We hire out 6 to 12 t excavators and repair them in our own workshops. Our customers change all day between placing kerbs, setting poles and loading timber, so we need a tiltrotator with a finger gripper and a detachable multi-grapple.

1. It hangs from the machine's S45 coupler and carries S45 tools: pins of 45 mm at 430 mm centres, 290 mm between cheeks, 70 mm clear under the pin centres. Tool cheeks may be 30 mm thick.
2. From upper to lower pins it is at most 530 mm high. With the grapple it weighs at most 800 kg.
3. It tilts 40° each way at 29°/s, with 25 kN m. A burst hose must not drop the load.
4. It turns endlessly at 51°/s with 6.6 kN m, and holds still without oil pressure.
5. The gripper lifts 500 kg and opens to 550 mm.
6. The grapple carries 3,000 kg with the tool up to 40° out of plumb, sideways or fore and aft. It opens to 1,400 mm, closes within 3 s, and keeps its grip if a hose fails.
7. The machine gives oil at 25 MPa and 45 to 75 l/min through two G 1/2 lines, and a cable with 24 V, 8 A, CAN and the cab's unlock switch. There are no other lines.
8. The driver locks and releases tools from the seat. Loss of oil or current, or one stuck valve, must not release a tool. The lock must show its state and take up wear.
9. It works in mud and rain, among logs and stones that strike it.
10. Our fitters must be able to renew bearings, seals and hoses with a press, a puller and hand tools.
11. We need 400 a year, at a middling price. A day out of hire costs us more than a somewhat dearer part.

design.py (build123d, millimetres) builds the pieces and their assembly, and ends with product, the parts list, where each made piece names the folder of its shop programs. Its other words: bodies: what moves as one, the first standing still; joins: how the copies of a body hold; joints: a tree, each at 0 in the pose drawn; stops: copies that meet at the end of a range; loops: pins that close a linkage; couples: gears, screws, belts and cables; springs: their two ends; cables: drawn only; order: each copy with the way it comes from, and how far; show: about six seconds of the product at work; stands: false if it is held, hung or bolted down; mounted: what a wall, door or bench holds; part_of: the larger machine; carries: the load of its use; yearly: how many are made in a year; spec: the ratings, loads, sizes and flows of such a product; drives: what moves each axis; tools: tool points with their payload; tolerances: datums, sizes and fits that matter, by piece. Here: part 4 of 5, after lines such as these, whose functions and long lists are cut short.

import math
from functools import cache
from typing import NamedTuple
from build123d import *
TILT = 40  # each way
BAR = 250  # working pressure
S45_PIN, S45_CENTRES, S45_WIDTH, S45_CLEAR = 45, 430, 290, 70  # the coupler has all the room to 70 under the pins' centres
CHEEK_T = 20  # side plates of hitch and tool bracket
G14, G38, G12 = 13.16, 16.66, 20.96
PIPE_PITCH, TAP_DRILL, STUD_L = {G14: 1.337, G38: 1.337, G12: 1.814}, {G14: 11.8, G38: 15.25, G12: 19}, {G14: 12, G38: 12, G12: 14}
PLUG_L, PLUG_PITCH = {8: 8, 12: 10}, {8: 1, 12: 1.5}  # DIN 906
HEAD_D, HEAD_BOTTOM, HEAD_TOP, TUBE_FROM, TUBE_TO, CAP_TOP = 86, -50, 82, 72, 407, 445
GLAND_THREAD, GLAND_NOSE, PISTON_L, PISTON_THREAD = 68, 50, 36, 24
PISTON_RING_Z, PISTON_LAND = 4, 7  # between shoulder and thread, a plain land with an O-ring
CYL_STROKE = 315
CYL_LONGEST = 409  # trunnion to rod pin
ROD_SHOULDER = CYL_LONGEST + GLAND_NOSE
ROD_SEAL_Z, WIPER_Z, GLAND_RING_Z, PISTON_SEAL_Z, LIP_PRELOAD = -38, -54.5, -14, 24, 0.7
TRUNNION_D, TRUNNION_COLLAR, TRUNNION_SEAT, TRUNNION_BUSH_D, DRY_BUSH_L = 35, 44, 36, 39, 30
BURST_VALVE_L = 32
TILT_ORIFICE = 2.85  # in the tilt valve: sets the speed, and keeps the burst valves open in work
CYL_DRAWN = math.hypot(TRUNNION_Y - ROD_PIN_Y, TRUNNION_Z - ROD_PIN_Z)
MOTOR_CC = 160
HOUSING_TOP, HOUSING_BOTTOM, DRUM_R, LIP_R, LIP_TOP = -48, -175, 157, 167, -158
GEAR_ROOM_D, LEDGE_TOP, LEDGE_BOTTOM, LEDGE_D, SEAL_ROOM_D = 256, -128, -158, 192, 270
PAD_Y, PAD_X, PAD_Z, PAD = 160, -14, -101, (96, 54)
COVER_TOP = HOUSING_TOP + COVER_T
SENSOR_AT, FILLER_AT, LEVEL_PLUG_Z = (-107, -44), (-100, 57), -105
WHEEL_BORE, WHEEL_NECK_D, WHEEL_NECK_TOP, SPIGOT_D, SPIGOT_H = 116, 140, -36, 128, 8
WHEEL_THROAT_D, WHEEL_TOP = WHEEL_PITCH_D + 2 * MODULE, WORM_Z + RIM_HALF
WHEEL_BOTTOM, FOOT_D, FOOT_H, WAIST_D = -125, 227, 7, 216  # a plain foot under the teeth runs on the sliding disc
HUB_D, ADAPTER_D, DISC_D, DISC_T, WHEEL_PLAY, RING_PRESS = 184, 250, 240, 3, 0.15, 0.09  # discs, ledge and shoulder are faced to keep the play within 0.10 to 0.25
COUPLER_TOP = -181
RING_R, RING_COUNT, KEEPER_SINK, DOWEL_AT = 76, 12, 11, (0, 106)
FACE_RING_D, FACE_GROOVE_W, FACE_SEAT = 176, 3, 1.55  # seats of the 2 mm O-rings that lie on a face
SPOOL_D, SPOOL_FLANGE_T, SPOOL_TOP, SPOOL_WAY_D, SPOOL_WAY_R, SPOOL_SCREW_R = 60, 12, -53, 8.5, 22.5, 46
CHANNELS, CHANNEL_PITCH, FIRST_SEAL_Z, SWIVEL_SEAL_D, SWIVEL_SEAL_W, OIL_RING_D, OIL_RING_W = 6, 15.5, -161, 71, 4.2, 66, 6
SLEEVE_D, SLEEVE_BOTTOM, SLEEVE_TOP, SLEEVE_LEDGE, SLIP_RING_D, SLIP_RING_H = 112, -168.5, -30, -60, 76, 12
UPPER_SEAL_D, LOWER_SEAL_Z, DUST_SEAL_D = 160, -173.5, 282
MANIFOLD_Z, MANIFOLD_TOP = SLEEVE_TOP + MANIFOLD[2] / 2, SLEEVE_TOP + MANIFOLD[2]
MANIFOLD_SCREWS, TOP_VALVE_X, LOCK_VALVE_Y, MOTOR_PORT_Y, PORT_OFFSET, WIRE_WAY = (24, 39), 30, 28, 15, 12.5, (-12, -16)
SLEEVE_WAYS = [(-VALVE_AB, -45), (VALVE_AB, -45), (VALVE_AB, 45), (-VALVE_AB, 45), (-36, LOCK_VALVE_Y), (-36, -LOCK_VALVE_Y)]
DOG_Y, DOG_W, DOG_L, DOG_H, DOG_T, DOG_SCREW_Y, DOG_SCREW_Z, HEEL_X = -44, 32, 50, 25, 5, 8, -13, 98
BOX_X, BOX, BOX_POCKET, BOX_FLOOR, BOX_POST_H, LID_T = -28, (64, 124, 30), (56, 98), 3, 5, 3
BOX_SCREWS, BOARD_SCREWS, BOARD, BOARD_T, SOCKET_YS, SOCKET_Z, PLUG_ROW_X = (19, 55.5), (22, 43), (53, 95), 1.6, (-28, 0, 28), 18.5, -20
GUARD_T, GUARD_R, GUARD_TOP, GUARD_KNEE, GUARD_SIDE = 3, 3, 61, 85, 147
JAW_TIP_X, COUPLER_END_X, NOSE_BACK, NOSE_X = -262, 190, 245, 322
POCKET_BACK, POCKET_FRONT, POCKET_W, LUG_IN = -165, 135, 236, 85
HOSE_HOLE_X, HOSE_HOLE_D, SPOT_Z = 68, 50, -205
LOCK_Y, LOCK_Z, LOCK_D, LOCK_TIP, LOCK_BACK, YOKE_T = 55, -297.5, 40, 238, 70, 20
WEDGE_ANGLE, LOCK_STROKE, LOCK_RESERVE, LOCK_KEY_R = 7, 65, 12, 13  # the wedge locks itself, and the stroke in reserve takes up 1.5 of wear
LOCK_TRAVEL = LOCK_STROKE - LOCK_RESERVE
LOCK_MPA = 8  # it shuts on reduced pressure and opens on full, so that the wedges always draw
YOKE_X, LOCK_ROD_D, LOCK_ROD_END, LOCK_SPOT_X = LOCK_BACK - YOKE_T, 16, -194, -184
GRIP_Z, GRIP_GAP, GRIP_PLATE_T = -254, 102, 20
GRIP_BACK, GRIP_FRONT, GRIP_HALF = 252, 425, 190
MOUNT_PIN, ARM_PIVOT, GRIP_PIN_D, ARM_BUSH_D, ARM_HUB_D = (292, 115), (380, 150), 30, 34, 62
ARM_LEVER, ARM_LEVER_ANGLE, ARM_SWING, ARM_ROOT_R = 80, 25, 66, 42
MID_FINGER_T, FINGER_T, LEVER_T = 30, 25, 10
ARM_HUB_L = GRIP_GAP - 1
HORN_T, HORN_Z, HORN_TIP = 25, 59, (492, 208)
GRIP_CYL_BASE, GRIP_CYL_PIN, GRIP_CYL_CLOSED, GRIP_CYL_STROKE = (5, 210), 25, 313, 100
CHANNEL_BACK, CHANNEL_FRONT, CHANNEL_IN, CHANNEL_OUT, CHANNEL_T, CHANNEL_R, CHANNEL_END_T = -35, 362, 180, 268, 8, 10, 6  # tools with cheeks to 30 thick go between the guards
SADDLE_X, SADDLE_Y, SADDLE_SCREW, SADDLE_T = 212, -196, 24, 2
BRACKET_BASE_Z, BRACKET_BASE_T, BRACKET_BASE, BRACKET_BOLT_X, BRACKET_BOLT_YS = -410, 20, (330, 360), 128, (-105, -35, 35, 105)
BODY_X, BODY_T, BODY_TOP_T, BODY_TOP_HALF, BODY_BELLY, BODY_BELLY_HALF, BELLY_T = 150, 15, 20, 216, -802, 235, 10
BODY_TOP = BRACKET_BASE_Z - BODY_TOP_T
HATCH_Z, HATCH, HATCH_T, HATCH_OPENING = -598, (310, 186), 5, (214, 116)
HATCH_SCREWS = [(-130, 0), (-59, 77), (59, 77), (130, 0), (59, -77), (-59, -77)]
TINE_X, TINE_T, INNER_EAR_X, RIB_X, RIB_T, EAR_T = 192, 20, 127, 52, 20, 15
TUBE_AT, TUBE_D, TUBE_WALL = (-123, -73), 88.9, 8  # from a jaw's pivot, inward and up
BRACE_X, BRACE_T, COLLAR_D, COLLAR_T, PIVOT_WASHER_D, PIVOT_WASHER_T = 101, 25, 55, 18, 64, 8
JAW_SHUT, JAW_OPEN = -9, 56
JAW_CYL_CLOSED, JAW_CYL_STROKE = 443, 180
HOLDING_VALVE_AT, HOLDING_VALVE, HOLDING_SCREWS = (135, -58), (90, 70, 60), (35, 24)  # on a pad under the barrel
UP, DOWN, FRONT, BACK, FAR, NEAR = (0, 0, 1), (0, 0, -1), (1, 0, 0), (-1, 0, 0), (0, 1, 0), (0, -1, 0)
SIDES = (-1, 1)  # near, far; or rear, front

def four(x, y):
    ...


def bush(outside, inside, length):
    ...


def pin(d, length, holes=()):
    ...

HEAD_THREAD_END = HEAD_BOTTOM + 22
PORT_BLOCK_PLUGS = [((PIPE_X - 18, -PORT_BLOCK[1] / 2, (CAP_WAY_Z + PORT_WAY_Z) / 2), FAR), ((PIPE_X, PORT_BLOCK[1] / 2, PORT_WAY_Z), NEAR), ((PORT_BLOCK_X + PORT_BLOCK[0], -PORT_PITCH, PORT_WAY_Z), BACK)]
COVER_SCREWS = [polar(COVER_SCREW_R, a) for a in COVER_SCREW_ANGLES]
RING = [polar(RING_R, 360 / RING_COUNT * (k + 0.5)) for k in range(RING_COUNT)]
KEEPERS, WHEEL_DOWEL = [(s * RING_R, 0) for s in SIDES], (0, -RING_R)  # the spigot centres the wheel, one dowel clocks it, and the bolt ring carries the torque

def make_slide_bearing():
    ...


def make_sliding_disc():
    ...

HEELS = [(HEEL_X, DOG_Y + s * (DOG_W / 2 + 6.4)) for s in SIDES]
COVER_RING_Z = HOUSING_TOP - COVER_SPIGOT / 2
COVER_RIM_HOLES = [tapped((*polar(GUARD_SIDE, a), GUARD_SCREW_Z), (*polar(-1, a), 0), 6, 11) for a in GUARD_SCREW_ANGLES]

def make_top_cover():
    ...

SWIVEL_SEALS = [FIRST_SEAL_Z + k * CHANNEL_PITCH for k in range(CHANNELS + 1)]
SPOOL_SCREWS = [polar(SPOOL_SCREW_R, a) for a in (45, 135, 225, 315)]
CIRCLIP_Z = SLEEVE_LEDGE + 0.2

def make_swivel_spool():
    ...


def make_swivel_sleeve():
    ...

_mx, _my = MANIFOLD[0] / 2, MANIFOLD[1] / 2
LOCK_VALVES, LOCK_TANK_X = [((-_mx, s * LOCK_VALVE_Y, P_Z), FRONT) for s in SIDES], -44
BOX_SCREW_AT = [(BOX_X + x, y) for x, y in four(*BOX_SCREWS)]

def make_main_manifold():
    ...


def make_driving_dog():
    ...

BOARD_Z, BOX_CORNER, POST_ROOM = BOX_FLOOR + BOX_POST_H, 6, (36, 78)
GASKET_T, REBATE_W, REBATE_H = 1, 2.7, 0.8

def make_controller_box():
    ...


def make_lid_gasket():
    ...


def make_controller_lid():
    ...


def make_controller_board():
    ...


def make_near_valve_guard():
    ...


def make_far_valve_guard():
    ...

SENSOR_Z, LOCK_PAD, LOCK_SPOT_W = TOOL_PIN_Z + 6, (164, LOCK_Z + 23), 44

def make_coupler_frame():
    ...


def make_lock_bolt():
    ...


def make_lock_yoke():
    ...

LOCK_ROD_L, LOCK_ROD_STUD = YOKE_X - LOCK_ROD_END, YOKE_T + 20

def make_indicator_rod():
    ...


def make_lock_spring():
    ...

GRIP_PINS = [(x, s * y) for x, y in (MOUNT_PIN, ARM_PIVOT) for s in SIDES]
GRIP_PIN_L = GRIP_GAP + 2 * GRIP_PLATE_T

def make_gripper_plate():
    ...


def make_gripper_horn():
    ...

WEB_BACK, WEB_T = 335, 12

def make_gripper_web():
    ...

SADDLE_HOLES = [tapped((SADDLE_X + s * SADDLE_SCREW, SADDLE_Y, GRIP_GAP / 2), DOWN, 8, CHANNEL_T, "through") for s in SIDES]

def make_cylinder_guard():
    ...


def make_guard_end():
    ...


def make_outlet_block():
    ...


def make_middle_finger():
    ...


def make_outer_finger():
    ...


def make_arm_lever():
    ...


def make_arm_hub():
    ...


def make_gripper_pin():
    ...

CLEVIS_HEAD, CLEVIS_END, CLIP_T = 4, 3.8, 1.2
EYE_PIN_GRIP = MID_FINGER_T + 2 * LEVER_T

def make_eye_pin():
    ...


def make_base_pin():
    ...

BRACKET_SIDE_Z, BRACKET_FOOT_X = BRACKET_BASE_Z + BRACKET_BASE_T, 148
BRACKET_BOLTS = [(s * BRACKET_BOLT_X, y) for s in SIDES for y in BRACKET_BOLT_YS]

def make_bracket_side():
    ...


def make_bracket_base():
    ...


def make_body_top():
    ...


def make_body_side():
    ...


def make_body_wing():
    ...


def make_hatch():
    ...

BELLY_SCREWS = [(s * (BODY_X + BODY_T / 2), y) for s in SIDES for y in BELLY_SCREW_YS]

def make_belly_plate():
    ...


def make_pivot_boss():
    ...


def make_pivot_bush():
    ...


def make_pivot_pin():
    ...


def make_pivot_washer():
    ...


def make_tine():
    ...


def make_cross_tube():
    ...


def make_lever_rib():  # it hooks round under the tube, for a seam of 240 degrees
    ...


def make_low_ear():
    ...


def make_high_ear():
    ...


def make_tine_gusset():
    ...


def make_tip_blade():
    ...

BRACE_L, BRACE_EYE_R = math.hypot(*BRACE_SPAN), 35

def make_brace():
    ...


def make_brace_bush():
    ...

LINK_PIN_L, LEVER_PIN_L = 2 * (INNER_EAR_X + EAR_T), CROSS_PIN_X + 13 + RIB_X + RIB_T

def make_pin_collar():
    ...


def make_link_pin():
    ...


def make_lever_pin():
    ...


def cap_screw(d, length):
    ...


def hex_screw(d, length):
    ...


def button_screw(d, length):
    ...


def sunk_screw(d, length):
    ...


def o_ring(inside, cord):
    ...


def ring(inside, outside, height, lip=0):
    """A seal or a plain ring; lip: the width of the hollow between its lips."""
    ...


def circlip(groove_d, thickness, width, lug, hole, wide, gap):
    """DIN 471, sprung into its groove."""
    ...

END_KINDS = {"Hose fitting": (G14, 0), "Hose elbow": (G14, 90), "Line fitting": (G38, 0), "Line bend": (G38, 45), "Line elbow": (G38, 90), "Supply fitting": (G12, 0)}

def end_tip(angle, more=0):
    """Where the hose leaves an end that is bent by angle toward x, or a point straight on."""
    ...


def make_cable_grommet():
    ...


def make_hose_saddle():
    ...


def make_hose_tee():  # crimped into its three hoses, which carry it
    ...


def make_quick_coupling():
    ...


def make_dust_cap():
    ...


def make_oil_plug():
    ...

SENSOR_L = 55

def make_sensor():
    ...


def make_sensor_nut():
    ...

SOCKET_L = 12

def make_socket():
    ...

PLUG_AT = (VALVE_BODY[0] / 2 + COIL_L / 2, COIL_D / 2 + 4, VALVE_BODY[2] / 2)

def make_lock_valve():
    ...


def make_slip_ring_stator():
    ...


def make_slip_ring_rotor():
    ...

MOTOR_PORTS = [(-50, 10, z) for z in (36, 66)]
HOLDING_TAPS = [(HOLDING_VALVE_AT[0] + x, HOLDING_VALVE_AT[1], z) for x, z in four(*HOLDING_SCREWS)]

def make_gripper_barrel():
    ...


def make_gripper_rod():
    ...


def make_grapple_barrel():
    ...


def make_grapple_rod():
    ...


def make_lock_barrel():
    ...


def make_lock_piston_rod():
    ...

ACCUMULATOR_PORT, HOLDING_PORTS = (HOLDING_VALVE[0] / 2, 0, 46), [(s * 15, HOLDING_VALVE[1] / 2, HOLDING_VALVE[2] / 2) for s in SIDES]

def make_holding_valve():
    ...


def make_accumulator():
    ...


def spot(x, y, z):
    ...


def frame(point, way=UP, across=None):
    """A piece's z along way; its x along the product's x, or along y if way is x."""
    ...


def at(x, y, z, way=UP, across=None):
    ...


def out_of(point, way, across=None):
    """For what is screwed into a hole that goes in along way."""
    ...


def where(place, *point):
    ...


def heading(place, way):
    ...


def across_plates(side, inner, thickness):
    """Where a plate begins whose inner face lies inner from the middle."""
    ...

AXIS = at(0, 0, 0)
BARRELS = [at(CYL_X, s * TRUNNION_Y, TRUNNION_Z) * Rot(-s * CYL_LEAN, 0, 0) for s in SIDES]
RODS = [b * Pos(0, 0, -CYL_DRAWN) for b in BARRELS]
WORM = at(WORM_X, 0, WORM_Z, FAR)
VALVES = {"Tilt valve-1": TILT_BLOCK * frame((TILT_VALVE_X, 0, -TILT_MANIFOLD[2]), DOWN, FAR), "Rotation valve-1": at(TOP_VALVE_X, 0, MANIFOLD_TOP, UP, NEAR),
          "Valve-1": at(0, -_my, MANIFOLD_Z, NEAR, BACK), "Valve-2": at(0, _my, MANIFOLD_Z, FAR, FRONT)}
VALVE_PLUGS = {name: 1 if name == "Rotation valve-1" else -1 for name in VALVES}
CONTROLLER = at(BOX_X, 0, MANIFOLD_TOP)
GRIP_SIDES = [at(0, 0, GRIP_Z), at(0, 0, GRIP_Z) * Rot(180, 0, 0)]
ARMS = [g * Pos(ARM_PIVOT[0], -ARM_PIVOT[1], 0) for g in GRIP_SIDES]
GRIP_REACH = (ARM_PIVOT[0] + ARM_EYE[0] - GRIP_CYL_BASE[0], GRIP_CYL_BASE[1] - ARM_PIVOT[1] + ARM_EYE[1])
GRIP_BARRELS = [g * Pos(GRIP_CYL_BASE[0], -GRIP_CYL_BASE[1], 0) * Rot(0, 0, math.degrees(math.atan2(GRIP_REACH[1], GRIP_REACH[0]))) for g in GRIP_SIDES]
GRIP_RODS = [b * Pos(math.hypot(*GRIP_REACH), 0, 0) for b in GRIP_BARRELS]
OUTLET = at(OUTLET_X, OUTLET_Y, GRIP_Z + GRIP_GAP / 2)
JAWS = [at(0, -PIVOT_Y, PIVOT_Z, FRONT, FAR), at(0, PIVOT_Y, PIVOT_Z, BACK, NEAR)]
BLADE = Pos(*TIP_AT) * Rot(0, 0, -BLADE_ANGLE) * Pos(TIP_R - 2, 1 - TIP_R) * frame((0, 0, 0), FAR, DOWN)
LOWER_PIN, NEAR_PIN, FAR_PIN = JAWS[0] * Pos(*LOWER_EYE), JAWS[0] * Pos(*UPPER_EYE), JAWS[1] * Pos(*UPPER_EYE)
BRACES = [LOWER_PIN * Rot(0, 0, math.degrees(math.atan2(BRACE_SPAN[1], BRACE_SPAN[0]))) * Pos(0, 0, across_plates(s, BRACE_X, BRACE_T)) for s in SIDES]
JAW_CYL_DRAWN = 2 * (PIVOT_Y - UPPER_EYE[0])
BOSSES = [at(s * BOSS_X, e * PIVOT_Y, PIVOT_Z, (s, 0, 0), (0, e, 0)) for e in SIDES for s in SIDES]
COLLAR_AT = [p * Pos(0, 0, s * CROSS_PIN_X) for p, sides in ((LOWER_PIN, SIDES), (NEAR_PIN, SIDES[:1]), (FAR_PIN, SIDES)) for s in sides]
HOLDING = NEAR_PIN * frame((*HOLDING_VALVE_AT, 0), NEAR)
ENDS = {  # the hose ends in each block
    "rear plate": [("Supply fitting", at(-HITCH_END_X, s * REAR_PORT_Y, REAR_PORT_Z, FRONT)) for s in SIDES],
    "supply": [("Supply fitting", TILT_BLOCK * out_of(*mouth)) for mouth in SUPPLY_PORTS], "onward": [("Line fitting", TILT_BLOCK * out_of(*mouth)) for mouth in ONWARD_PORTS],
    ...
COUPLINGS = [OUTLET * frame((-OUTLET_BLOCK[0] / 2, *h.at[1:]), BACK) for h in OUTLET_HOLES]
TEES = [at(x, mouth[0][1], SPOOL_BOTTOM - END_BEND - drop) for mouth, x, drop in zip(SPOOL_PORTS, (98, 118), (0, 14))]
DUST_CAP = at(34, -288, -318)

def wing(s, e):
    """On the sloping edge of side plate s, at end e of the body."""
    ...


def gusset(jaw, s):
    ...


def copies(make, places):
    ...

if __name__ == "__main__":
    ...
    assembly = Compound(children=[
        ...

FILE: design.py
        at(0, 0, WHEEL_BOTTOM - FACE_SEAT / 2) * o_ring(FACE_RING_D - 2, 2),  # Adapter O-ring-1
        *copies(cap_screw(10, 60), [at(x, y, COUPLER_TOP + KEEPER_SINK, DOWN) for x, y in KEEPERS]),  # Wheel screw
        at(0, 0, LEDGE_BOTTOM) * make_slide_bearing(),  # Slide bearing-1
        *copies(make_sliding_disc, [at(0, 0, LEDGE_BOTTOM - DISC_T), at(0, 0, LEDGE_TOP)]),  # Sliding disc
        at(0, 0, LOWER_SEAL_Z) * ring(ADAPTER_D - 2 * LIP_PRELOAD, SEAL_ROOM_D, 10, 4),  # Lower rotor seal-1
        at(0, 0, HOUSING_TOP, DOWN) * ring(WHEEL_NECK_D - 2 * LIP_PRELOAD, UPPER_SEAL_D, 9, 4),  # Upper rotor seal-1
        at(0, 0, COUPLER_TOP) * ring(ADAPTER_D - 2 * LIP_PRELOAD, DUST_SEAL_D, HOUSING_BOTTOM - COUPLER_TOP + LIP_PRELOAD),  # Dust seal-1
        AXIS * make_top_cover(),  # Top cover-1
        at(0, 0, COVER_RING_Z) * o_ring(251, 3),  # Cover O-ring-1
        *copies(cap_screw(10, 30), [at(x, y, COVER_TOP) for x, y in COVER_SCREWS]),  # Cover screw
        *copies(make_oil_plug, [at(*FILLER_AT, COVER_TOP), at(PAD_X, PAD_Y, LEVEL_PLUG_Z, FAR)]),  # Oil plug
        *copies(pin(12, 30), [*[at(x, y, COVER_TOP - 13) for x, y in HEELS], at(*DOWEL_AT, COUPLER_TOP - 14), at(*WHEEL_DOWEL, WHEEL_BOTTOM - 15)]),  # Dowel
        *copies(make_sensor, [at(*SENSOR_AT, WHEEL_TOP + 2), at(-COUPLER_END_X, 0, SENSOR_Z, FRONT)]),  # Sensor
        *copies(make_sensor_nut, [at(*SENSOR_AT, COVER_TOP), at(POCKET_BACK, 0, SENSOR_Z, FRONT)]),  # Sensor nut

        AXIS * make_swivel_spool(),  # Swivel spool-1
        *copies(cap_screw(8, 35), [at(x, y, SPOT_Z, DOWN) for x, y in SPOOL_SCREWS]),  # Spool screw
        AXIS * make_swivel_sleeve(),  # Swivel sleeve-1
        *copies(ring(SPOOL_D - 2 * LIP_PRELOAD, SWIVEL_SEAL_D, SWIVEL_SEAL_W - 0.2), [at(0, 0, z - SWIVEL_SEAL_W / 2) for z in SWIVEL_SEALS]),  # Swivel seal
        at(0, 0, CIRCLIP_Z) * circlip(SPOOL_D - 3, 2, 5.8, 7.4, 2.5, 5, 6.3),  # Swivel circlip-1
        at(0, 0, SLEEVE_TOP) * make_slip_ring_stator(),  # Slip ring stator-1
        at(0, 0, SLEEVE_TOP) * make_slip_ring_rotor(),  # Slip ring rotor-1
        *copies(o_ring(10, 1.5), [at(x, y, SLEEVE_TOP - 0.575) for x, y in SLEEVE_WAYS]),  # O-ring 10
        AXIS * make_main_manifold(),  # Main manifold-1
        *copies(cap_screw(8, 50), [at(x, y, MANIFOLD_TOP - 8.5) for x, y in four(*MANIFOLD_SCREWS)]),  # Manifold screw
        AXIS * out_of(*LOCK_VALVES[0]) * make_lock_valve(),  # Lock valve-1
        AXIS * out_of(*LOCK_VALVES[1]) * make_lock_valve(),  # Lock hold valve-1
        at(_mx, DOG_Y, SLEEVE_TOP) * make_driving_dog(),  # Driving dog-1
        *copies(cap_screw(8, 16), [at(_mx + DOG_T, DOG_Y + s * DOG_SCREW_Y, DOG_SCREW_Z, FRONT) for s in SIDES]),  # Dog screw
        CONTROLLER * make_controller_box(),  # Controller box-1
        at(*WIRE_WAY, MANIFOLD_TOP + BOX_FLOOR) * make_cable_grommet(),  # Cable grommet-1
        CONTROLLER * Pos(0, 0, BOARD_Z) * make_controller_board(),  # Controller board-1
        *copies(cap_screw(3, 6), [CONTROLLER * Pos(x, y, BOARD_Z + BOARD_T) for x, y in four(*BOARD_SCREWS)]),  # Board screw
        *copies(make_socket, [CONTROLLER * frame((-BOX[0] / 2, y, SOCKET_Z), BACK) for y in SOCKET_YS]),  # Controller socket

        CONTROLLER * Pos(0, 0, BOX[2] - REBATE_H) * make_lid_gasket(),  # Lid gasket-1
        CONTROLLER * Pos(0, 0, BOX[2]) * make_controller_lid(),  # Controller lid-1
        *copies(cap_screw(5, 40), [at(x, y, MANIFOLD_TOP + BOX[2] + LID_T) for x, y in BOX_SCREW_AT]),  # Controller screw
        AXIS * make_near_valve_guard(),  # Near valve guard-1
        AXIS * make_far_valve_guard(),  # Far valve guard-1
        *copies(button_screw(6, 12), [AXIS * out_of(h.at, h.way) * Pos(0, 0, GUARD_T) for h in COVER_RIM_HOLES]),  # Guard screw

        AXIS * make_coupler_frame(),  # Coupler frame-1
        *copies(cap_screw(16, 110), [at(x, y, SPOT_Z, DOWN) for x, y in RING]),  # Ring screw
        *copies(make_lock_bolt, [at(LOCK_BACK, s * LOCK_Y, LOCK_Z, FRONT) for s in SIDES]),  # Lock bolt
        *copies(pin(6, 20), [at(LOCK_BACK - 9, s * LOCK_Y, LOCK_Z - LOCK_KEY_R, FRONT) for s in SIDES]),  # Lock dowel
        at(YOKE_X, 0, LOCK_Z, FRONT) * make_lock_yoke(),  # Lock yoke-1
        *copies(make_indicator_rod, [at(LOCK_ROD_END, s * LOCK_Y, LOCK_Z, FRONT) for s in SIDES]),  # Indicator rod
        *copies(make_lock_spring, [at(POCKET_BACK, s * LOCK_Y, LOCK_Z, FRONT) for s in SIDES]),  # Lock spring
        at(POCKET_BACK, 0, LOCK_Z) * make_lock_barrel(),  # Lock cylinder barrel-1
        at(YOKE_X, 0, LOCK_Z) * make_lock_piston_rod(),  # Lock cylinder rod-1
        *copies(cap_screw(12, 35), [at(LOCK_SPOT_X, 0, LOCK_Z, BACK), at(LOCK_BACK, 0, LOCK_Z, FRONT)]),  # Lock screw

        *copies(make_gripper_plate, [g * Pos(0, 0, GRIP_GAP / 2) for g in GRIP_SIDES]),  # Gripper plate
        *copies(make_gripper_horn, [g * Pos(0, 0, HORN_Z) for g in GRIP_SIDES]),  # Gripper horn
        at(0, WEB_T / 2, GRIP_Z, NEAR) * make_gripper_web(),  # Gripper web-1
        *copies(make_cylinder_guard, GRIP_SIDES),  # Cylinder guard
        *copies(make_guard_end, [g * frame((CHANNEL_BACK - CHANNEL_END_T, 0, 0), FRONT) for g in GRIP_SIDES]),  # Guard end
        OUTLET * make_outlet_block(),  # Outlet block-1
        *copies(make_quick_coupling, COUPLINGS),  # Quick coupling
        at(SADDLE_X, SADDLE_Y, GRIP_Z + GRIP_GAP / 2) * make_hose_saddle(),  # Hose saddle-1
        *copies(hex_screw(8, 10), [GRIP_SIDES[0] * Pos(h.at) * Pos(0, 0, SADDLE_T) for h in SADDLE_HOLES]),  # Saddle screw
        DUST_CAP * make_dust_cap(),  # Dust cap-1
        *copies(make_hose_tee, TEES),  # Hose tee
        *copies(make_gripper_pin, [at(x, y, GRIP_Z - GRIP_PIN_L / 2, UP, FAR) for x, y in GRIP_PINS]),  # Gripper pin
        *copies(cap_screw(10, 70), [at(MOUNT_PIN[0], s * GRIP_HALF, GRIP_Z + e * (GRIP_GAP + GRIP_PLATE_T) / 2, (0, s, 0)) for s in SIDES for e in SIDES]),  # Mount pin screw
        *copies(cap_screw(10, 40), [at(ARM_PIVOT[0], s * GRIP_HALF, GRIP_Z + e * (GRIP_GAP + GRIP_PLATE_T) / 2, (0, s, 0)) for s in SIDES for e in SIDES]),  # Arm pin screw
        *copies(make_arm_hub, [a * Pos(0, 0, -ARM_HUB_L / 2) for a in ARMS]),  # Arm hub
        *copies(bush(ARM_BUSH_D, GRIP_PIN_D, DRY_BUSH_L), [a * Pos(0, 0, z) for a in ARMS for z in (-ARM_HUB_L / 2, ARM_HUB_L / 2 - DRY_BUSH_L)]),  # Arm bush
        *copies(make_arm_lever, [a * Pos(0, 0, across_plates(s, MID_FINGER_T / 2, LEVER_T)) for a in ARMS for s in SIDES]),  # Arm lever
        ARMS[0] * Pos(0, 0, -MID_FINGER_T / 2) * make_middle_finger(),  # Middle finger-1
        *copies(make_outer_finger, [ARMS[1] * Pos(0, 0, across_plates(s, EYE_PIN_GRIP / 2, FINGER_T)) for s in SIDES]),  # Outer finger
        *copies(make_gripper_barrel, GRIP_BARRELS),  # Gripper cylinder barrel
        *copies(make_gripper_rod, GRIP_RODS),  # Gripper cylinder rod
        *copies(make_eye_pin, [Pos(r.position) * Pos(0, 0, EYE_PIN_GRIP / 2) for r in GRIP_RODS]),  # Eye pin
        *copies(make_base_pin, [Pos(b.position) * frame((0, 0, -GRIP_GAP / 2), DOWN) for b in GRIP_BARRELS]),  # Base pin
        *copies(circlip(23.9, CLIP_T, 3, 4.4, 2, 4, 4.2), [*[Pos(r.position) * Pos(0, 0, -EYE_PIN_GRIP / 2 - 0.25 - CLIP_T) for r in GRIP_RODS], *[Pos(b.position) * Pos(0, 0, GRIP_GAP / 2 + 0.25) for b in GRIP_BARRELS]]),  # Pin circlip

        *copies(make_bracket_side, [at(0, -across_plates(-s, S45_WIDTH / 2, CHEEK_T), 0, NEAR) for s in SIDES]),  # Bracket side
        at(0, 0, BRACKET_BASE_Z) * make_bracket_base(),  # Bracket base-1
        *copies(hex_screw(16, 40), [at(x, y, BRACKET_SIDE_Z) for x, y in BRACKET_BOLTS]),  # Bracket bolt
        at(0, 0, BODY_TOP) * make_body_top(),  # Body top-1
        *copies(make_body_side, [at(s * BODY_X, 0, 0, (s, 0, 0), (0, s, 0)) for s in SIDES]),  # Body side
        *copies(make_body_wing, [wing(s, e) for s in SIDES for e in SIDES]),  # Body wing
        *copies(make_pivot_boss, BOSSES),  # Pivot boss
        *copies(make_pivot_bush, BOSSES),  # Pivot bush
        *copies(make_hatch, [at(s * (BODY_X + BODY_T), 0, HATCH_Z, (s, 0, 0), (0, s, 0)) for s in SIDES]),  # Hatch
        *copies(hex_screw(12, 20), [at(s * (BODY_X + BODY_T + HATCH_T), y, HATCH_Z + z, (s, 0, 0)) for s in SIDES for y, z in HATCH_SCREWS]),  # Hatch screw
        at(0, 0, BODY_BELLY, DOWN) * make_belly_plate(),  # Belly plate-1
        *copies(sunk_screw(8, 25), [at(x, y, BODY_BELLY - BELLY_T, DOWN) for x, y in BELLY_SCREWS]),  # Belly screw
        HOLDING * make_holding_valve(),  # Load-holding valve-1
        *copies(cap_screw(8, 80), [HOLDING * Pos(x, y, HOLDING_VALVE[2]) for x, y in four(*HOLDING_SCREWS)]),  # Holding valve screw
        HOLDING * frame(ACCUMULATOR_PORT, FRONT) * make_accumulator(),  # Accumulator-1
        *copies(make_tine, [j * Pos(0, 0, across_plates(s, TINE_X, TINE_T)) for j in JAWS for s in SIDES]),  # Tine
        *copies(make_cross_tube, [j * Pos(*TUBE_AT) for j in JAWS]),  # Cross tube
        *copies(make_lever_rib, [j * Pos(0, 0, across_plates(s, RIB_X, RIB_T)) for j in JAWS for s in SIDES]),  # Lever rib
        *copies(make_low_ear, [JAWS[0] * Pos(0, 0, across_plates(s, INNER_EAR_X, EAR_T)) for s in SIDES]),  # Low ear
        *copies(make_high_ear, [JAWS[1] * Pos(0, 0, across_plates(s, INNER_EAR_X, EAR_T)) for s in SIDES]),  # High ear
        *copies(make_tine_gusset, [gusset(j, s) for j in JAWS for s in SIDES]),  # Tine gusset
        *copies(make_tip_blade, [j * BLADE for j in JAWS]),  # Tip blade
        *copies(make_pivot_pin, [j * frame((0, 0, s * INNER_EAR_X), (0, 0, s)) for j in JAWS for s in SIDES]),  # Pivot pin
        *copies(make_pivot_washer, [j * frame((0, 0, s * x), (0, 0, s * e)) for j in JAWS for s in SIDES for x, e in ((INNER_EAR_X, -1), (TINE_X + TINE_T, 1))]),  # Pivot washer
        *copies(hex_screw(16, 25), [j * frame((0, 0, s * x), (0, 0, s * e)) * Pos(0, 0, PIVOT_WASHER_T) for j in JAWS for s in SIDES for x, e in ((INNER_EAR_X, -1), (TINE_X + TINE_T, 1))]),  # Pivot screw
        *copies(make_brace, BRACES),  # Brace
        *copies(make_brace_bush, [b * frame((x, 0, BRACE_T * (s < 0)), (0, 0, s), (s, 0, 0)) for b, s in zip(BRACES, SIDES) for x in (0, BRACE_L)]),  # Brace bush
        *copies(make_pin_collar, [p * Pos(0, 0, -COLLAR_T / 2) for p in COLLAR_AT]),  # Pin collar
        *copies(make_link_pin, [p * Pos(0, 0, -LINK_PIN_L / 2) * Rot(0, 0, 90) for p in (LOWER_PIN, FAR_PIN)]),  # Link pin
        NEAR_PIN * Pos(0, 0, RIB_X + RIB_T) * Rot(0, 0, 90) * make_lever_pin(),  # Lever pin-1
        *copies(ring(5, 8, COLLAR_D), [p * frame((0, -COLLAR_D / 2, 0), FAR) for p in COLLAR_AT]),  # Spring pin
        NEAR_PIN * make_grapple_barrel(),  # Grapple cylinder barrel-1
        NEAR_PIN * Pos(JAW_CYL_DRAWN, 0, 0) * make_grapple_rod(),  # Grapple cylinder rod-1
    ])


# ---------------------------------------------------------------- product
BLACK, RED, BRIGHT = "#101012 paint", "#c0231c paint", "zinc steel"  # RAL 9005 and RAL 3002
PLATE, MILD, ALLOY, BRONZE, IRON, WEAR = "structural steel S355", "mild steel S235", "alloy steel 42CrMo4", "phosphor bronze", "ductile iron", "wear steel 450 HB"


def n(name, *numbers):
    return [f"{name}-{k}" for k in numbers or (1,)]


def run(name, first, last=None):
    return n(name, *(range(first, last + 1) if last else range(1, first + 1)))


def each(k, *names):
    return [f"{name}-{k}" for name in names]


def made(material, finish, *names):
    return {name: {"folder": name.lower().replace(" ", "_"), "material": material, "finish": finish} for name in names}


def thread(male, d, pitch, start, end):
    return {"male": male, "d": d, "pitch": pitch, "from": list(start), "to": list(end)}


def stud(d, pitch, length):
    return [thread(True, d, pitch, (0, 0, 0), (0, 0, -length))]


def socket_thread(mouth, way):
    """A G 3/8 port of a bought unit."""
    return thread(False, G38, PIPE_PITCH[G38], mouth, Vector(mouth) + Vector(way) * (STUD_L[G38] + 2))


def bought(name, material, finish, grams, threads=()):
    return {"bought": name, "material": material, "finish": finish, "grams": grams, **({"threads": list(threads)} if threads else {})}


def seal(name, grams):
    return bought(name, "rubber NBR", "black rubber", grams)


def end_copies(*blocks):
    """(copy, place) of the hose ends in these blocks."""
    listed = [(block, *end) for block, ends in ENDS.items() for end in ends]
    return [(f"{kind}-{[other[1] for other in listed[:k]].count(kind)}", place) for k, (block, kind, place) in enumerate(listed, 1) if block in blocks]


def ends_in(*blocks):
    return [name for name, _ in end_copies(*blocks)]


def joined(how, firsts, seconds):
    """Pairs in turn; a single copy on either side goes with all on the other."""
    count = max(len(firsts), len(seconds))
    return [[firsts[k * len(firsts) // count], seconds[k * len(seconds) // count], how] for k in range(count)]


def put(what, way=None, travel=0, **more):
    return {"put": what, **({"from": list(way), "travel": travel} if way else {}), **more}


def group(name, *steps):
    return {"group": name, "steps": list(steps)}


def screwed(name, first, places, travel):
    return [put(n(name, first + k), heading(p, UP), travel) for k, p in enumerate(places)]


def piped(*blocks):
    return [put([name], heading(place, UP), 18) for name, place in end_copies(*blocks)]


def hinge(name, on, moves, place, axis, limits=None):
    return {"name": name, "type": "hinge", "on": on, "moves": moves, "at": list(place.position), "axis": list(axis), **({"range": limits} if limits else {})}


def slide(name, on, moves, place, way, limits):
    return {"name": name, "type": "slide", "on": on, "moves": moves, "at": list(place.position), "axis": heading(place, way), "range": limits}


def line(d, finish, *legs, bend=3.4):
    """A hose or cable through legs (body, corner, corner, ...), with each corner rounded to bend diameters."""
    corners = [(body, Vector(p)) for body, *points in legs for p in points]
    ways = [(b - a).normalized() for (_, a), (_, b) in zip(corners, corners[1:])]
    through = [(*corners[0], ways[0])]
    for (body, corner), a, b in zip(corners[1:], ways, ways[1:]):
        half = math.radians(a.get_angle(b)) / 2
        reach, rise = bend * d * math.tan(half), bend * d * (1 / math.cos(half) - 1)
        through += [(body, corner - a * reach, a), (body, corner + (b - a).normalized() * rise, (a + b).normalized()), (body, corner + b * reach, b)] if half > 0.08 else [(body, corner, (a + b).normalized())]
    return {"d": d, "finish": finish, "through": [[body, list(p), list(way)] for body, p, way in [*through, (*corners[-1], ways[-1])]]}


def wrapped(first, wrap, aside, last):
    """One hose: its first stretch, then through a spiral wrap, aside of the middle, then its last stretch."""
    inside = [[body, list(Vector(p) + aside), way] for body, p, way in wrap["through"]]
    return first | {"through": [*first["through"], *inside, *last["through"]]}


def tip(block, k, more=0):
    """Where a hose leaves end k of a block, or a point straight on."""
    kind, place = ENDS[block][k]
    return where(place, *end_tip(END_KINDS[kind][1], more))


def plug(name, end, more=0):
    """Where a lead leaves one coil of a valve."""
    return where(VALVES[name], end * PLUG_AT[0], VALVE_PLUGS[name] * (PLUG_AT[1] + more), PLUG_AT[2])


def socket(k, more=0):
    return where(CONTROLLER, -BOX[0] / 2 - SOCKET_L - more, SOCKET_YS[k - 1], SOCKET_Z)


def spots(*points):
    return [spot(*p) for p in points]


SIDE_NAMES = ("near", "far")
MOTOR_NAME = f"orbital hydraulic motor {MOTOR_CC} cm3, SAE A flange, 6B spline, high-pressure shaft seal, {BAR} bar"
LOCK_CYL = f"hydraulic cylinder 32/20 x {LOCK_STROKE}, tapped ends, reducing valve ({LOCK_MPA} MPa, with return check) and pilot check valve on the cap side, position switch 24 V, {BAR} bar"
GRIP_CYL = f"hydraulic cylinder 50/30 x {GRIP_CYL_STROKE}, load-holding and relief valve in the base end, 25 mm pins, {BAR} bar"
JAW_CYL = f"hydraulic cylinder 80/45 x {JAW_CYL_STROKE}, damped, valve pad, greased eyes for 35 mm pins, {BAR} bar"
VALVE_NAME = "solenoid valve 4/3, {}, ISO 4401 size 03, 80 l/min, 350 bar, two coils 24 V 1 A"
LOCK_VALVE_NAME = "solenoid cartridge valve 3/2, normally {}, M16 x 1.5, 350 bar, coil 24 V 0.7 A"
DRY_BUSH = "mild steel strip with sintered bronze and PTFE lining"
PIPE_NAMES = {G14: "G 1/4", G38: "G 3/8", G12: "G 1/2"}
SLIP_RING = "slip ring 4 x 2 A, 24 V"

pieces = {
    **made(PLATE, BLACK, "Hitch side", "Hitch end", "Rear hitch end", "Hitch deck", "Trunnion block", "Trunnion web", "Trunnion bracket", "Cylinder head", "Tilt cylinder tube", "End block", "Port block", "Rod eye",
           "Gripper plate", "Gripper web", "Outlet block", "Bracket side", "Bracket base", "Body top", "Body side", "Body wing", "Pivot boss", "Belly plate", "Brace", "Lock yoke", "Hose rest"),
    **made(MILD, BLACK, "Near hose guard", "Far hose guard", "Transfer pipe", "Near valve guard", "Far valve guard", "Cylinder guard", "Guard end", "Hatch", "Driving dog"),
    **made(PLATE, RED, "Pin flag", "Worm cap", "Motor flange", "Top cover", "Arm hub", "Arm lever", "Middle finger", "Tine", "Cross tube", "Lever rib", "Low ear", "High ear", "Tine gusset", "Pin collar"),
    **made(MILD, RED, "Motor shelf"), **made(WEAR, RED, "Tip blade"), **made(IRON, RED, "Rotor housing"), **made("cast steel", BLACK, "Coupler frame"),
    **made(PLATE, "#7d766c paint", "Gripper horn", "Outer finger"),
    **made(ALLOY, BLACK, "S45 pin", "Trunnion"), **made(ALLOY, RED, "Tilt pin", "Rod pin"), **made("steel C45", "chrome", "Tilt cylinder rod"),
    **made(ALLOY, "blackened steel", "Lock bolt", "Gripper pin", "Eye pin", "Base pin", "Pivot pin"), **made(ALLOY, BRIGHT, "Link pin", "Lever pin"),
    **made(BRONZE, "bronze", "Tilt bush", "Tilt washer", "Near worm bush", "Far worm bush", "Thrust disc", "Slide bearing", "Sliding disc", "Pivot bush", "Brace bush"),
    **made(IRON, "blackened steel", "Gland", "Piston", "Swivel sleeve"), **made(IRON, "steel", "Worm wheel"), **made("case-hardening steel 16MnCr5", "steel", "Worm"),
    **made("steel C45", "blackened steel", "Adapter plate", "Swivel spool"), **made("steel C45", BRIGHT, "Tilt manifold", "Main manifold", "Pivot washer", "Indicator rod"),
    **made("aluminium 6061-T6", "black anodised aluminium", "Controller box"), **made("aluminium 5052-H32", "black anodised aluminium", "Controller lid"), **made("aluminium 5052-H32", "aluminium", "Type plate"),
    **made("FR4", "green", "Controller board"), **made("rubber NBR", "black rubber", "Lid gasket"), **made("spring steel", "blackened steel", "Lock spring"),
    # ring and bracket screws are of grade 12.9, the others 8.8; all go in with threadlocker, which has a join only where nothing clamps
    **{name: {"bought": size, "finish": finish} for finish, screws in {
        BRIGHT: {"Flag screw": "ISO4017 M12x25", "Hose guard screw": "ISO4017 M10x20", "Bulkhead nut": "ISO4035 M16", "Tilt manifold screw": "ISO10642 M8x25", "Valve screw": "ISO4762 M5x45",
                 "Oilway plug": "ISO4026 M6x5", "Rod pin screw": "ISO4026 M10x25", "Motor screw": "ISO4762 M12x50", "Wheel screw": "ISO4762 M10x60", "Cover screw": "ISO4762 M10x30",
                 "Dowel": "ISO2338 12x30", "Lock dowel": "ISO2338 6x20", "Spool screw": "ISO4762 M8x35", "Manifold screw": "ISO4762 M8x50", "Dog screw": "ISO4762 M8x16", "Board screw": "ISO4762 M3x6",
                 "Controller screw": "ISO4762 M5x40", "Guard screw": "ISO7380 M6x12", "Ring screw": "ISO4762 M16x110", "Lock screw": "ISO4762 M12x35", "Mount pin screw": "ISO4762 M10x70",
                 "Arm pin screw": "ISO4762 M10x40", "Bracket bolt": "ISO4017 M16x40", "Hatch screw": "ISO4017 M12x20", "Belly screw": "ISO10642 M8x25", "Holding valve screw": "ISO4762 M8x80",
                 "Pivot screw": "ISO4017 M16x25", "Saddle screw": "ISO4017 M8x10", "Hose rest screw": "ISO10642 M8x25", "Piston screw": "ISO4026 M6x10"},
        BLACK: {"Bracket screw": "ISO4762 M16x70"}, RED: {"Cap screw": "ISO4762 M10x25"},
        "black rubber": {"O-ring 58": "ORING 58x3", "Piston O-ring": "ORING 21x2", "O-ring 77": "ORING 77x3", "Cap O-ring": "ORING 91x3", "Adapter O-ring": "ORING 174x2", "Motor O-ring": "ORING 82.5x2", "Cover O-ring": "ORING 251x3", "O-ring 10": "ORING 10x1.5"}}.items() for name, size in screws.items()},
    "Rod seal": seal("hydraulic rod seal 32 x 40 x 4.5, 400 bar", 4), "Wiper": seal("rod wiper seal 32 x 40 x 4.8, ISO 6195 A", 3), "Piston seal": seal("double-acting piston seal 63 x 53 x 7.8, 400 bar", 8),
    "Lower rotor seal": seal("rotary lip seal 250 x 270 x 10", 80), "Upper rotor seal": seal("rotary lip seal 140 x 160 x 9", 40), "Dust seal": seal("V-ring dust seal 250 x 282, fitted width 6", 80),
    "Swivel seal": seal("rotary glide seal 60 x 71 x 4.2, PTFE ring on an NBR energiser, 300 bar", 6),
    "Hose grommet": seal("slit rubber grommet for a 24 hole in 4 mm plate, bore 11.5", 4), "Cable grommet": seal("push-in rubber grommet for an 8 hole, bore 4", 0.3),
    "Trunnion bush": bought("wrapped composite bush 35 x 39 x 30", DRY_BUSH, "blackened steel", 52), "Arm bush": bought("wrapped composite bush 30 x 34 x 30", DRY_BUSH, "blackened steel", 45),
    "Plate rivet": bought("grooved pin 3 x 6, round head, steel, ISO 8746", "steel", BRIGHT, 0.5),
    "Hose tee": bought("hose tee with three crimped ends, DN 4, 400 bar", "steel", BRIGHT, 45),
    "Rod bearing": bought("spherical plain bearing 30 x 47 x 33.6, wide inner ring, sealed", "steel", "blackened steel", 190),
    **{kind: bought(f"crimped hose end {f'{angle} degrees' if angle else 'straight'}, with swivel nut and adapter {PIPE_NAMES[size]}, 350 bar", "steel", BRIGHT, grams, stud(size, PIPE_PITCH[size], STUD_L[size]))
       for (kind, (size, angle)), grams in zip(END_KINDS.items(), (80, 90, 110, 120, 120, 170))},
    "Hose burst valve": bought("hose burst valve G 1/4 male and female, shuts at 35 l/min, 350 bar", "steel", BRIGHT, 65,
                               [*stud(G14, PIPE_PITCH[G14], STUD_L[G14]), thread(False, G14, PIPE_PITCH[G14], (0, 0, BURST_VALVE_L), (0, 0, BURST_VALVE_L - STUD_L[G14] - 2))]),
    **{name: bought(f"taper screw plug DIN906 M{d}x{PLUG_PITCH[d]}, steel, hexagon socket {d // 2}", "steel", BRIGHT, grams, [stud(d, PLUG_PITCH[d], PLUG_L[d])[0] | {"taper": "1:16"}])
       for name, d, grams in (("Gallery plug", 12, 7), ("Link plug", 8, 2.5))},
    "Bulkhead elbow": bought("bulkhead elbow M16 with crimped hose fittings, 400 bar", "steel", BRIGHT, 260, [thread(True, 16, 2, (0, 0, 0), (0, 0, 22))]),
    "Quick coupling": bought("hydraulic quick coupling with elbow, G 1/4 male, 350 bar", "steel", BRIGHT, 220, stud(G14, PIPE_PITCH[G14], STUD_L[G14])),
    "Hose saddle": bought("twin hose saddle for two 10 mm hoses, holes 9 at 48", "steel", BRIGHT, 20),
    "Dust cap": bought("dust cap on its strap, for a quick coupling", "PVC", "#1f47c4 plastic", 20),
    "Hose tag": bought("warning tag on its cable tie, 22 x 80", "PVC", "#d9c21a plastic", 3),
    "Grease nipple": bought("grease nipple M10x1, DIN 71412 A, straight", "steel", BRIGHT, 6, stud(10, 1, 5.5)),
    "Grease line end": bought("grease line end M10x1 with swivel nut, for a 6 mm line", "steel", BRIGHT, 22, stud(10, 1, 5.5)),
    "Grease point": bought("remote grease point: nipple DIN 71412 A and outlet for a 6 mm line, on a stud M10x1", "steel", BRIGHT, 38, stud(10, 1, 5.5)),
    "Oil plug": bought("screw plug DIN 908 M16 x 1.5 with sealing ring", "steel", BRIGHT, 24, stud(16, 1.5, 12)),
    "Bleed plug": bought("hexagon screw plug M16 x 1.5 with elastomer seal, 400 bar", "steel", BRIGHT, 36, stud(16, 1.5, 10)),
    **{name: bought(VALVE_NAME.format(kind), "steel", "blackened steel", 1700)
       for name, kind in (("Tilt valve", f"closed centre, leak-free seats, orifice inserts {TILT_ORIFICE} in A and B"), ("Rotation valve", "A and B to tank at rest, coils turned"), ("Valve", "A and B to tank at rest"))},
    **{name: bought(LOCK_VALVE_NAME.format(rest), "steel", "blackened steel", 250, stud(16, 1.5, 8.5)) for name, rest in (("Lock valve", "closed"), ("Lock hold valve", "open"))},
    "Relief valve": bought("cartridge relief valve, both ways, set to 300 bar, M16 x 1.5", "steel", BRIGHT, 120, stud(16, 1.5, 8.5)),
    "Sensor": bought("inductive sensor M12 x 1, 4 mm range, 24 V, PNP", "brass", "nickel", 30, [thread(True, 12, 1, (0, 0, 0), (0, 0, SENSOR_L))]),
    "Sensor nut": bought("lock nut M12 x 1, for a sensor", "brass", "nickel", 4, [thread(False, 12, 1, (0, 0, 0), (0, 0, 4))]),
    "Controller socket": bought("sealed screw-in socket M16 x 1.5, 12 poles, 30 V, 4 A", "brass", "nickel", 18, stud(16, 1.5, 5)),
    "Deck socket": bought("sealed screw-in connector M16 x 1.5, 6 pins, 60 V, 8 A", "brass", "nickel", 45, stud(16, 1.5, 12)),
    "Slip ring stator": bought(SLIP_RING, "PA6-GF30", "black plastic", 50), "Slip ring rotor": bought(SLIP_RING, "PA6-GF30", "black plastic", 8),
    "Swivel circlip": bought("shaft circlip DIN 471 60 x 2, groove 57 x 2.15", "spring steel", "blackened spring steel", 13) | {"flexible": True},
    "Pin circlip": bought("shaft circlip DIN 471 25 x 1.2, groove 23.9 x 1.3", "spring steel", "blackened spring steel", 2) | {"flexible": True},
    "Spring pin": bought("slotted spring pin ISO 8752 8 x 55", "spring steel", BRIGHT, 13),
    "Motor case": bought(MOTOR_NAME, "cast iron", "#8b9098 paint", 5800, [socket_thread(p, FRONT) for p in MOTOR_PORTS]),
    "Motor shaft": bought(MOTOR_NAME, "steel", "steel", 400),
    "Lock cylinder barrel": bought(LOCK_CYL, "steel", BLACK, 1350, [thread(False, 12, 1.75, (0, 0, 0), (19, 0, 0))]),
    "Lock cylinder rod": bought(LOCK_CYL, "steel, hard chromed", "chrome", 400, [thread(False, 12, 1.75, (0, 0, 0), (-24, 0, 0))]),
    "Gripper cylinder barrel": bought(GRIP_CYL, "steel", BLACK, 3800), "Gripper cylinder rod": bought(GRIP_CYL, "steel, hard chromed", "blackened steel", 2100),
    "Grapple cylinder barrel": bought(JAW_CYL, "steel", BLACK, 11900, [thread(False, 8, 1.25, (x, y, z), (x, y + 21, z)) for x, y, z in HOLDING_TAPS]),
    "Grapple cylinder rod": bought(JAW_CYL, "steel, hard chromed", "chrome", 7900),
    "Load-holding valve": bought("flanged load-holding valve, 60 l/min, 350 bar, with a relief valve at 300 bar and a bleed valve for its accumulator", "steel", BRIGHT, 2700,
                                 [thread(False, 18, 1.5, ACCUMULATOR_PORT, Vector(ACCUMULATOR_PORT) - (14, 0, 0)), *[socket_thread(p, NEAR) for p in HOLDING_PORTS]]),
    "Accumulator": bought("diaphragm accumulator 0.75 l, 330 bar, M18 x 1.5", "steel", BLACK, 3900, stud(18, 1.5, 12)),
}
pieces["Cylinder head"]["threads"] = [thread(False, GLAND_THREAD, 2, (0, 0, HEAD_BOTTOM), (0, 0, HEAD_THREAD_END))]
pieces["Gland"]["threads"] = [thread(True, GLAND_THREAD, 2, (0, 0, HEAD_BOTTOM + 4), (0, 0, HEAD_THREAD_END))]
pieces["Piston"]["threads"] = [thread(False, PISTON_THREAD, 2, (0, 0, PISTON_LAND + 1), (0, 0, PISTON_L))]
pieces["Tilt cylinder rod"]["threads"] = [thread(True, PISTON_THREAD, 2, (0, 0, ROD_SHOULDER + PISTON_LAND + 4), (0, 0, ROD_SHOULDER + PISTON_L - 1))]
pieces["Lock bolt"]["threads"] = [thread(False, 12, 1.75, (0, 0, 0), (0, 0, 24))]
pieces["Indicator rod"]["threads"] = [thread(True, 12, 1.75, (0, 0, LOCK_ROD_L + 6), (0, 0, LOCK_ROD_L + LOCK_ROD_STUD))]

bodies = {
    "hitch": n("Hitch deck"),
    "housing": [*each(1, "Rotor housing", "Type plate", "Near worm bush", "Far worm bush", "Worm cap", "Cap O-ring", "O-ring 77", "Motor flange", "Motor shelf", "Motor O-ring", "Motor case", "Slide bearing",
                      "Lower rotor seal", "Upper rotor seal", "Top cover", "Cover O-ring", "Sensor", "Sensor nut", "Swivel sleeve", "Slip ring stator", "Main manifold", "Rotation valve", "Lock valve",
                      "Lock hold valve", "Driving dog", "Controller box", "Controller board", "Cable grommet", "Lid gasket", "Controller lid", "Near valve guard", "Far valve guard", "Grease line end", "Grease point"),
                *[c for name in ("Tilt pin", "Pin flag", "Flag screw", "Rod pin", "Rod pin screw", "Thrust disc", "Motor screw", "Sliding disc", "Oil plug", "Dowel", "Dog screw", "Valve") for c in run(name, 2)],
                *[c for name in ("Cover screw", "Manifold screw", "Board screw", "Controller screw", "Guard screw", "Plate rivet") for c in run(name, 4)], *ends_in("main", "motor"),
                *run("Cap screw", 10), *run("Valve screw", 5, 16), *run("Oilway plug", 7, 16), *run("O-ring 10", 6), *run("Controller socket", 3), *run("Grease nipple", 3), *run("Swivel seal", CHANNELS + 1)],
    "worm": each(1, "Worm", "Motor shaft"),
    "rotor": [*each(1, "Coupler frame", "Worm wheel", "Adapter plate", "Adapter O-ring", "Dust seal", "Swivel spool", "Swivel circlip", "Slip ring rotor", "Lock cylinder barrel", "Lock screw", "Gripper web",
                    "Outlet block", "Hose saddle", "Dust cap", "Bracket base", "Body top", "Belly plate"), "Sensor-2", "Sensor nut-2", *run("S45 pin", 3, 4), *run("Pin circlip", 3, 4),
              *[c for name in ("Wheel screw", "Lock spring", "Gripper plate", "Gripper horn", "Cylinder guard", "Guard end", "Quick coupling", "Base pin", "Bracket side", "Body side", "Hatch", "Hose tee", "Saddle screw") for c in run(name, 2)],
              *[c for name in ("Spool screw", "Gripper pin", "Mount pin screw", "Arm pin screw", "Body wing", "Pivot boss", "Pivot bush") for c in run(name, 4)],
              *run("Ring screw", RING_COUNT), *ends_in("spool", "outlet"), *run("Bracket bolt", 8), *run("Hatch screw", 12), *run("Belly screw", 6), *run("Grease nipple", 4, 7), *run("Dowel", 3, 4)],
    "lock": [*run("Lock bolt", 2), *run("Lock dowel", 2), *run("Indicator rod", 2), "Lock yoke-1", "Lock cylinder rod-1", "Lock screw-2"],
    "jaw barrel": [*each(1, "Grapple cylinder barrel", "Load-holding valve", "Accumulator"), *run("Holding valve screw", 4), *ends_in("grapple")], "jaw rod": n("Grapple cylinder rod")}
JAW_EXTRAS = ([*run("Low ear", 2), "Link pin-1", "Lever pin-1", *run("Spring pin", 3), *run("Pin collar", 3)], [*run("High ear", 2), "Link pin-2", *run("Spring pin", 4, 5), *run("Pin collar", 4, 5)])
COLLARS = (n("Pin collar", 1, 3, 2), run("Pin collar", 4, 5))
END_PLATES = each(1, "Rear hitch end", "Hitch end")
ARM_FINGERS = (n("Middle finger"), run("Outer finger", 2))
joins, joints, loops = [], [], []
for k, side in enumerate(SIDE_NAMES, 1):
    two = lambda name: run(name, 2 * k - 1, 2 * k)
    bodies |= {
        f"{side} barrel": [*each(k, "Tilt cylinder tube", "Cylinder head", "End block", "Port block", "Transfer pipe", "Bleed plug", "Gland", "O-ring 58", "Rod seal", "Wiper"), *two("Trunnion"),
                           *run("Oilway plug", 3 * k - 2, 3 * k), *two("Hose burst valve"), *ends_in(f"{side} barrel")],
        f"{side} rod": each(k, "Tilt cylinder rod", "Piston", "Piston seal", "Piston O-ring", "Piston screw", "Rod eye", "Rod bearing"),
        f"{side} arm": [*each(k, "Arm hub", "Eye pin", "Pin circlip"), *two("Arm bush"), *two("Arm lever"), *ARM_FINGERS[k - 1]],
        f"{side} arm barrel": n("Gripper cylinder barrel", k), f"{side} arm rod": n("Gripper cylinder rod", k),
        f"{side} jaw": [*each(k, "Cross tube", "Tip blade"), *two("Tine"), *two("Lever rib"), *two("Tine gusset"), *two("Pivot pin"), *run("Pivot washer", 4 * k - 3, 4 * k), *run("Pivot screw", 4 * k - 3, 4 * k), *JAW_EXTRAS[k - 1]],
        f"brace {k}": [*n("Brace", k), *two("Brace bush"), *run("Grease nipple", 2 * k + 6, 2 * k + 7)]}
    joins += [  # arc welds, and pressed bushes
        *joined("weld", n("Hitch side", k), [*END_PLATES, "Hitch deck-1", *run("S45 pin", 2), *two("Trunnion block")]), [END_PLATES[k - 1], "Hitch deck-1", "weld"],
        *joined("weld", n("Trunnion web", k), [*n("Hitch side", k), *two("Trunnion block")]),
        [f"Tilt bush-{k}", END_PLATES[k - 1], "press"], *joined("press", n("Lock dowel", k), n("Lock bolt", k)),
        *joined("press", two("Trunnion bush"), two("Trunnion bracket")), *joined("weld", n("Pin flag", k), n("Tilt pin", k)),
        *joined("weld", n("Cylinder head", k), [*two("Trunnion"), *each(k, "Tilt cylinder tube", "Transfer pipe")]), *joined("weld", n("End block", k), each(k, "Tilt cylinder tube", "Port block")),
        *joined("weld", n("Port block", k), n("Transfer pipe", k)), *joined("weld", n("Rod eye", k), n("Tilt cylinder rod", k)), *joined("press", n("Rod bearing", k), n("Rod eye", k)),
        *joined("weld", n("Gripper plate", k), [*n("Gripper horn", k), "Gripper web-1", *run("Cylinder guard", 2)]), *joined("weld", n("Guard end", k), n("Cylinder guard", k)),
        *joined("press", n("Base pin", k), n("Cylinder guard", k)),
        *joined("weld", n("Arm hub", k), [*two("Arm lever"), *ARM_FINGERS[k - 1]]), *joined("weld", two("Arm lever"), ARM_FINGERS[k - 1]), *joined("press", two("Arm bush"), n("Arm hub", k)),
        *joined("weld", n("Bracket side", k), ["Bracket base-1", *run("S45 pin", 3, 4)]), *joined("weld", n("Body side", k), ["Body top-1", *two("Body wing"), *n("Pivot boss", k, k + 2)]),
        *joined("press", two("Pivot bush"), two("Pivot boss")), *joined("press", two("Brace bush"), n("Brace", k)),
        *joined("weld", n("Cross tube", k), [*two("Tine"), *two("Lever rib"), *two("Tine gusset"), *JAW_EXTRAS[k - 1][:2]]), *joined("weld", two("Tine"), two("Tine gusset")), *joined("weld", two("Tine"), n("Tip blade", k)),
        *joined("weld", two("Lever rib"), COLLARS[k - 1])]
    joints += [
        hinge(f"{side} trunnion", "hitch", f"{side} barrel", BARRELS[k - 1], FRONT, [-30, 30]),
        slide(f"{side} stroke", f"{side} barrel", f"{side} rod", RODS[k - 1], DOWN, [CYL_LONGEST - CYL_STROKE - CYL_DRAWN, CYL_LONGEST - CYL_DRAWN]),
        hinge(f"{side} finger", "rotor", f"{side} arm", ARMS[k - 1], heading(ARMS[k - 1], DOWN), [0, ARM_SWING]),
        hinge(f"{side} arm pin", "rotor", f"{side} arm barrel", GRIP_BARRELS[k - 1], UP, [-6, 6]),
        slide(f"{side} arm stroke", f"{side} arm barrel", f"{side} arm rod", GRIP_RODS[k - 1], FRONT, [GRIP_CYL_CLOSED - math.hypot(*GRIP_REACH), GRIP_CYL_CLOSED + GRIP_CYL_STROKE - math.hypot(*GRIP_REACH)]),
        hinge(f"brace pin {k}", "near jaw", f"brace {k}", LOWER_PIN, FRONT, [-90, 90])]
    loops += [{"between": [f"{side} rod", "housing"], "at": list(RODS[k - 1].position), "axis": FRONT},
              {"between": [f"{side} arm rod", f"{side} arm"], "at": list(GRIP_RODS[k - 1].position), "axis": UP},
              {"between": [f"brace {k}", "far jaw"], "at": list(FAR_PIN.position), "axis": FRONT}]
joins += [
    *joined("press", n("Rotor housing"), [*each(1, "Near worm bush", "Slide bearing", "Lower rotor seal"), *run("Plate rivet", 4)]), ["Far worm bush-1", "Motor flange-1", "press"],
    ["Motor shelf-1", "Motor flange-1", "weld"], *joined("press", n("Top cover"), [*run("Dowel", 2), "Upper rotor seal-1"]), ["Dowel-3", "Coupler frame-1", "press"],
    ["Dowel-4", "Adapter plate-1", "press"], ["Cable grommet-1", "Controller box-1", "press"],
    ["Slip ring stator-1", "Swivel sleeve-1", "glue"], ["Slip ring rotor-1", "Swivel spool-1", "glue"], ["Outlet block-1", "Cylinder guard-1", "weld"], ["Hose tag-1", "Bulkhead elbow-1", "tie"],
    *joined("press", run("Hose grommet", 2), each(1, "Near hose guard", "Far hose guard")),
    *joined("snap", [*run("Pin circlip", 4), "Swivel circlip-1"], [*run("Eye pin", 2), *run("Base pin", 2), "Swivel spool-1"]),
    # thread sealant and threadlocker
    *joined("glue", run("Oilway plug", 6), run("Port block", 2)), *joined("glue", run("Oilway plug", 7, 12), n("Swivel sleeve")),
    *joined("glue", run("Oilway plug", 13, 16), n("Main manifold")), ["Sensor-1", "Top cover-1", "glue"], *joined("glue", run("Piston screw", 2), run("Piston", 2)),
    *joined("press", run("Spring pin", 5), ["Link pin-1", "Link pin-1", "Lever pin-1", "Link pin-2", "Link pin-2"])]

joints = [
    hinge("tilt", "hitch", "housing", AXIS, FRONT, [-TILT, TILT]), hinge("rotate", "housing", "rotor", AXIS, UP), hinge("worm", "housing", "worm", WORM, FAR),
    slide("lock", "rotor", "lock", at(LOCK_BACK, 0, LOCK_Z), FRONT, [-LOCK_TRAVEL, 0]),
    hinge("jaws", "rotor", "near jaw", JAWS[0], BACK, [JAW_SHUT, JAW_OPEN]), hinge("far jaw", "rotor", "far jaw", JAWS[1], FRONT, [JAW_SHUT - 1, JAW_OPEN + 1]),
    hinge("jaw cylinder pin", "near jaw", "jaw barrel", NEAR_PIN, FRONT, [-90, 90]),
    slide("jaw stroke", "jaw barrel", "jaw rod", NEAR_PIN * Pos(JAW_CYL_DRAWN, 0, 0), FRONT, [JAW_CYL_CLOSED - JAW_CYL_DRAWN, JAW_CYL_CLOSED + JAW_CYL_STROKE - JAW_CYL_DRAWN]), *joints]
loops.append({"between": ["jaw rod", "far jaw"], "at": list(FAR_PIN.position), "axis": FRONT})


def tilt_cylinder_steps(k):
    two, b = lambda name: run(name, 2 * k - 1, 2 * k), BARRELS[k - 1]
    up, down = heading(b, UP), heading(b, DOWN)
    return [
        group(f"rod {k}", put(n("Tilt cylinder rod", k)), put(n("Rod eye", k), down, 20), put(n("Rod bearing", k), FRONT, 40),
              group(f"gland {k}", put(n("Gland", k)), put(n("Rod seal", k), in_place="opened"), put(n("Wiper", k), in_place="opened"), put(n("O-ring 58", k), up, 70)), put([f"@gland {k}"], up, 300),
              put(n("Piston O-ring", k), in_place="opened"),
              group(f"piston {k}", put(n("Piston", k)), put(n("Piston seal", k), in_place="opened")), put([f"@piston {k}"], up, 50), put(n("Piston screw", k), up, 20)),
        group(f"cylinder {k}", put(n("Cylinder head", k)), put(two("Trunnion")[:1], BACK, 20), put(two("Trunnion")[1:], FRONT, 20), put(n("Tilt cylinder tube", k), up, 20), put(n("Transfer pipe", k), FRONT, 20),
              group(f"cap {k}", put(n("End block", k)), put(n("Port block", k), FRONT, 20)), put([f"@cap {k}"], up, 30),
              *screwed("Oilway plug", 3 * k - 2, [b * out_of(*p) for p in PORT_BLOCK_PLUGS], 10), put(n("Bleed plug", k), up, 20), put(two("Hose burst valve"), down, 18), *piped(f"{SIDE_NAMES[k - 1]} barrel"),
              put([f"@rod {k}"], down, 290),
              *[step for j, way in ((2 * k - 1, BACK), (2 * k, FRONT)) for step in (group(f"bracket {j}", put(n("Trunnion bracket", j)), put(n("Trunnion bush", j), way, 40)), put([f"@bracket {j}"], way, 40))]),
        put([f"@cylinder {k}"], (0, SIDES[k - 1], 0), 120), put(run("Bracket screw", 4 * k - 3, 4 * k), (0, SIDES[k - 1], 0), 80),
        put(n("Rod pin", k), BACK, 100), put(n("Rod pin screw", k), (0, SIDES[k - 1], 0), 30), put(n(("Grease line end", "Grease nipple")[k - 1]), FRONT, 15)]


def valve_steps(name):
    k, way = list(VALVES).index(name) + 1, heading(VALVES[name], UP)
    return put([name], way, 20), put(run("Valve screw", 4 * k - 3, 4 * k), way, 55)


def jaw_steps(k):
    two, j = lambda name: run(name, 2 * k - 1, 2 * k), JAWS[k - 1]
    inward, left, right = heading(j, (1, 0.5, 0)), heading(j, DOWN), heading(j, UP)
    return group(f"jaw {k}", put(n("Cross tube", k)), put(two("Lever rib")[:1], left, 150), put(two("Lever rib")[1:], right, 150), put(COLLARS[k - 1], inward, 70), put(JAW_EXTRAS[k - 1][:2], inward, 60),
                 put(two("Tine gusset"), DOWN, 20), put(n("Tip blade", k), DOWN, 20), put(two("Tine")[:1], left, 30), put(two("Tine")[1:], right, 30))


def arm_steps(k):
    two, a = lambda name: run(name, 2 * k - 1, 2 * k), ARMS[k - 1]
    up, down, fingers = heading(a, UP), heading(a, DOWN), ARM_FINGERS[k - 1]
    levers = [put(two("Arm lever")[:1], down, 60), put(two("Arm lever")[1:], up, 60)]
    plates = [put(fingers, up, 80), *levers] if k == 1 else [*levers, put(fingers[:1], down, 60), put(fingers[1:], up, 60)]
    return [group(f"arm {k}", put(n("Arm hub", k)), *plates, put(two("Arm bush")[:1], down, 40), put(two("Arm bush")[1:], up, 40)), put([f"@arm {k}"], FRONT, 200),
            put(n("Gripper pin", k + 2), UP, 160), put(two("Arm pin screw"), (0, SIDES[k - 1], 0), 40), put(n("Eye pin", k), UP, 70), put(n("Pin circlip", k), DOWN, 10)]


order = [
    put(n("Rotor housing")), put(n("Slide bearing"), UP, 200), put(n("Near worm bush"), NEAR, 90), put(n("Lower rotor seal"), DOWN, 30), put(n("Sliding disc", 2), UP, 200), put(n("Worm wheel"), UP, 190),
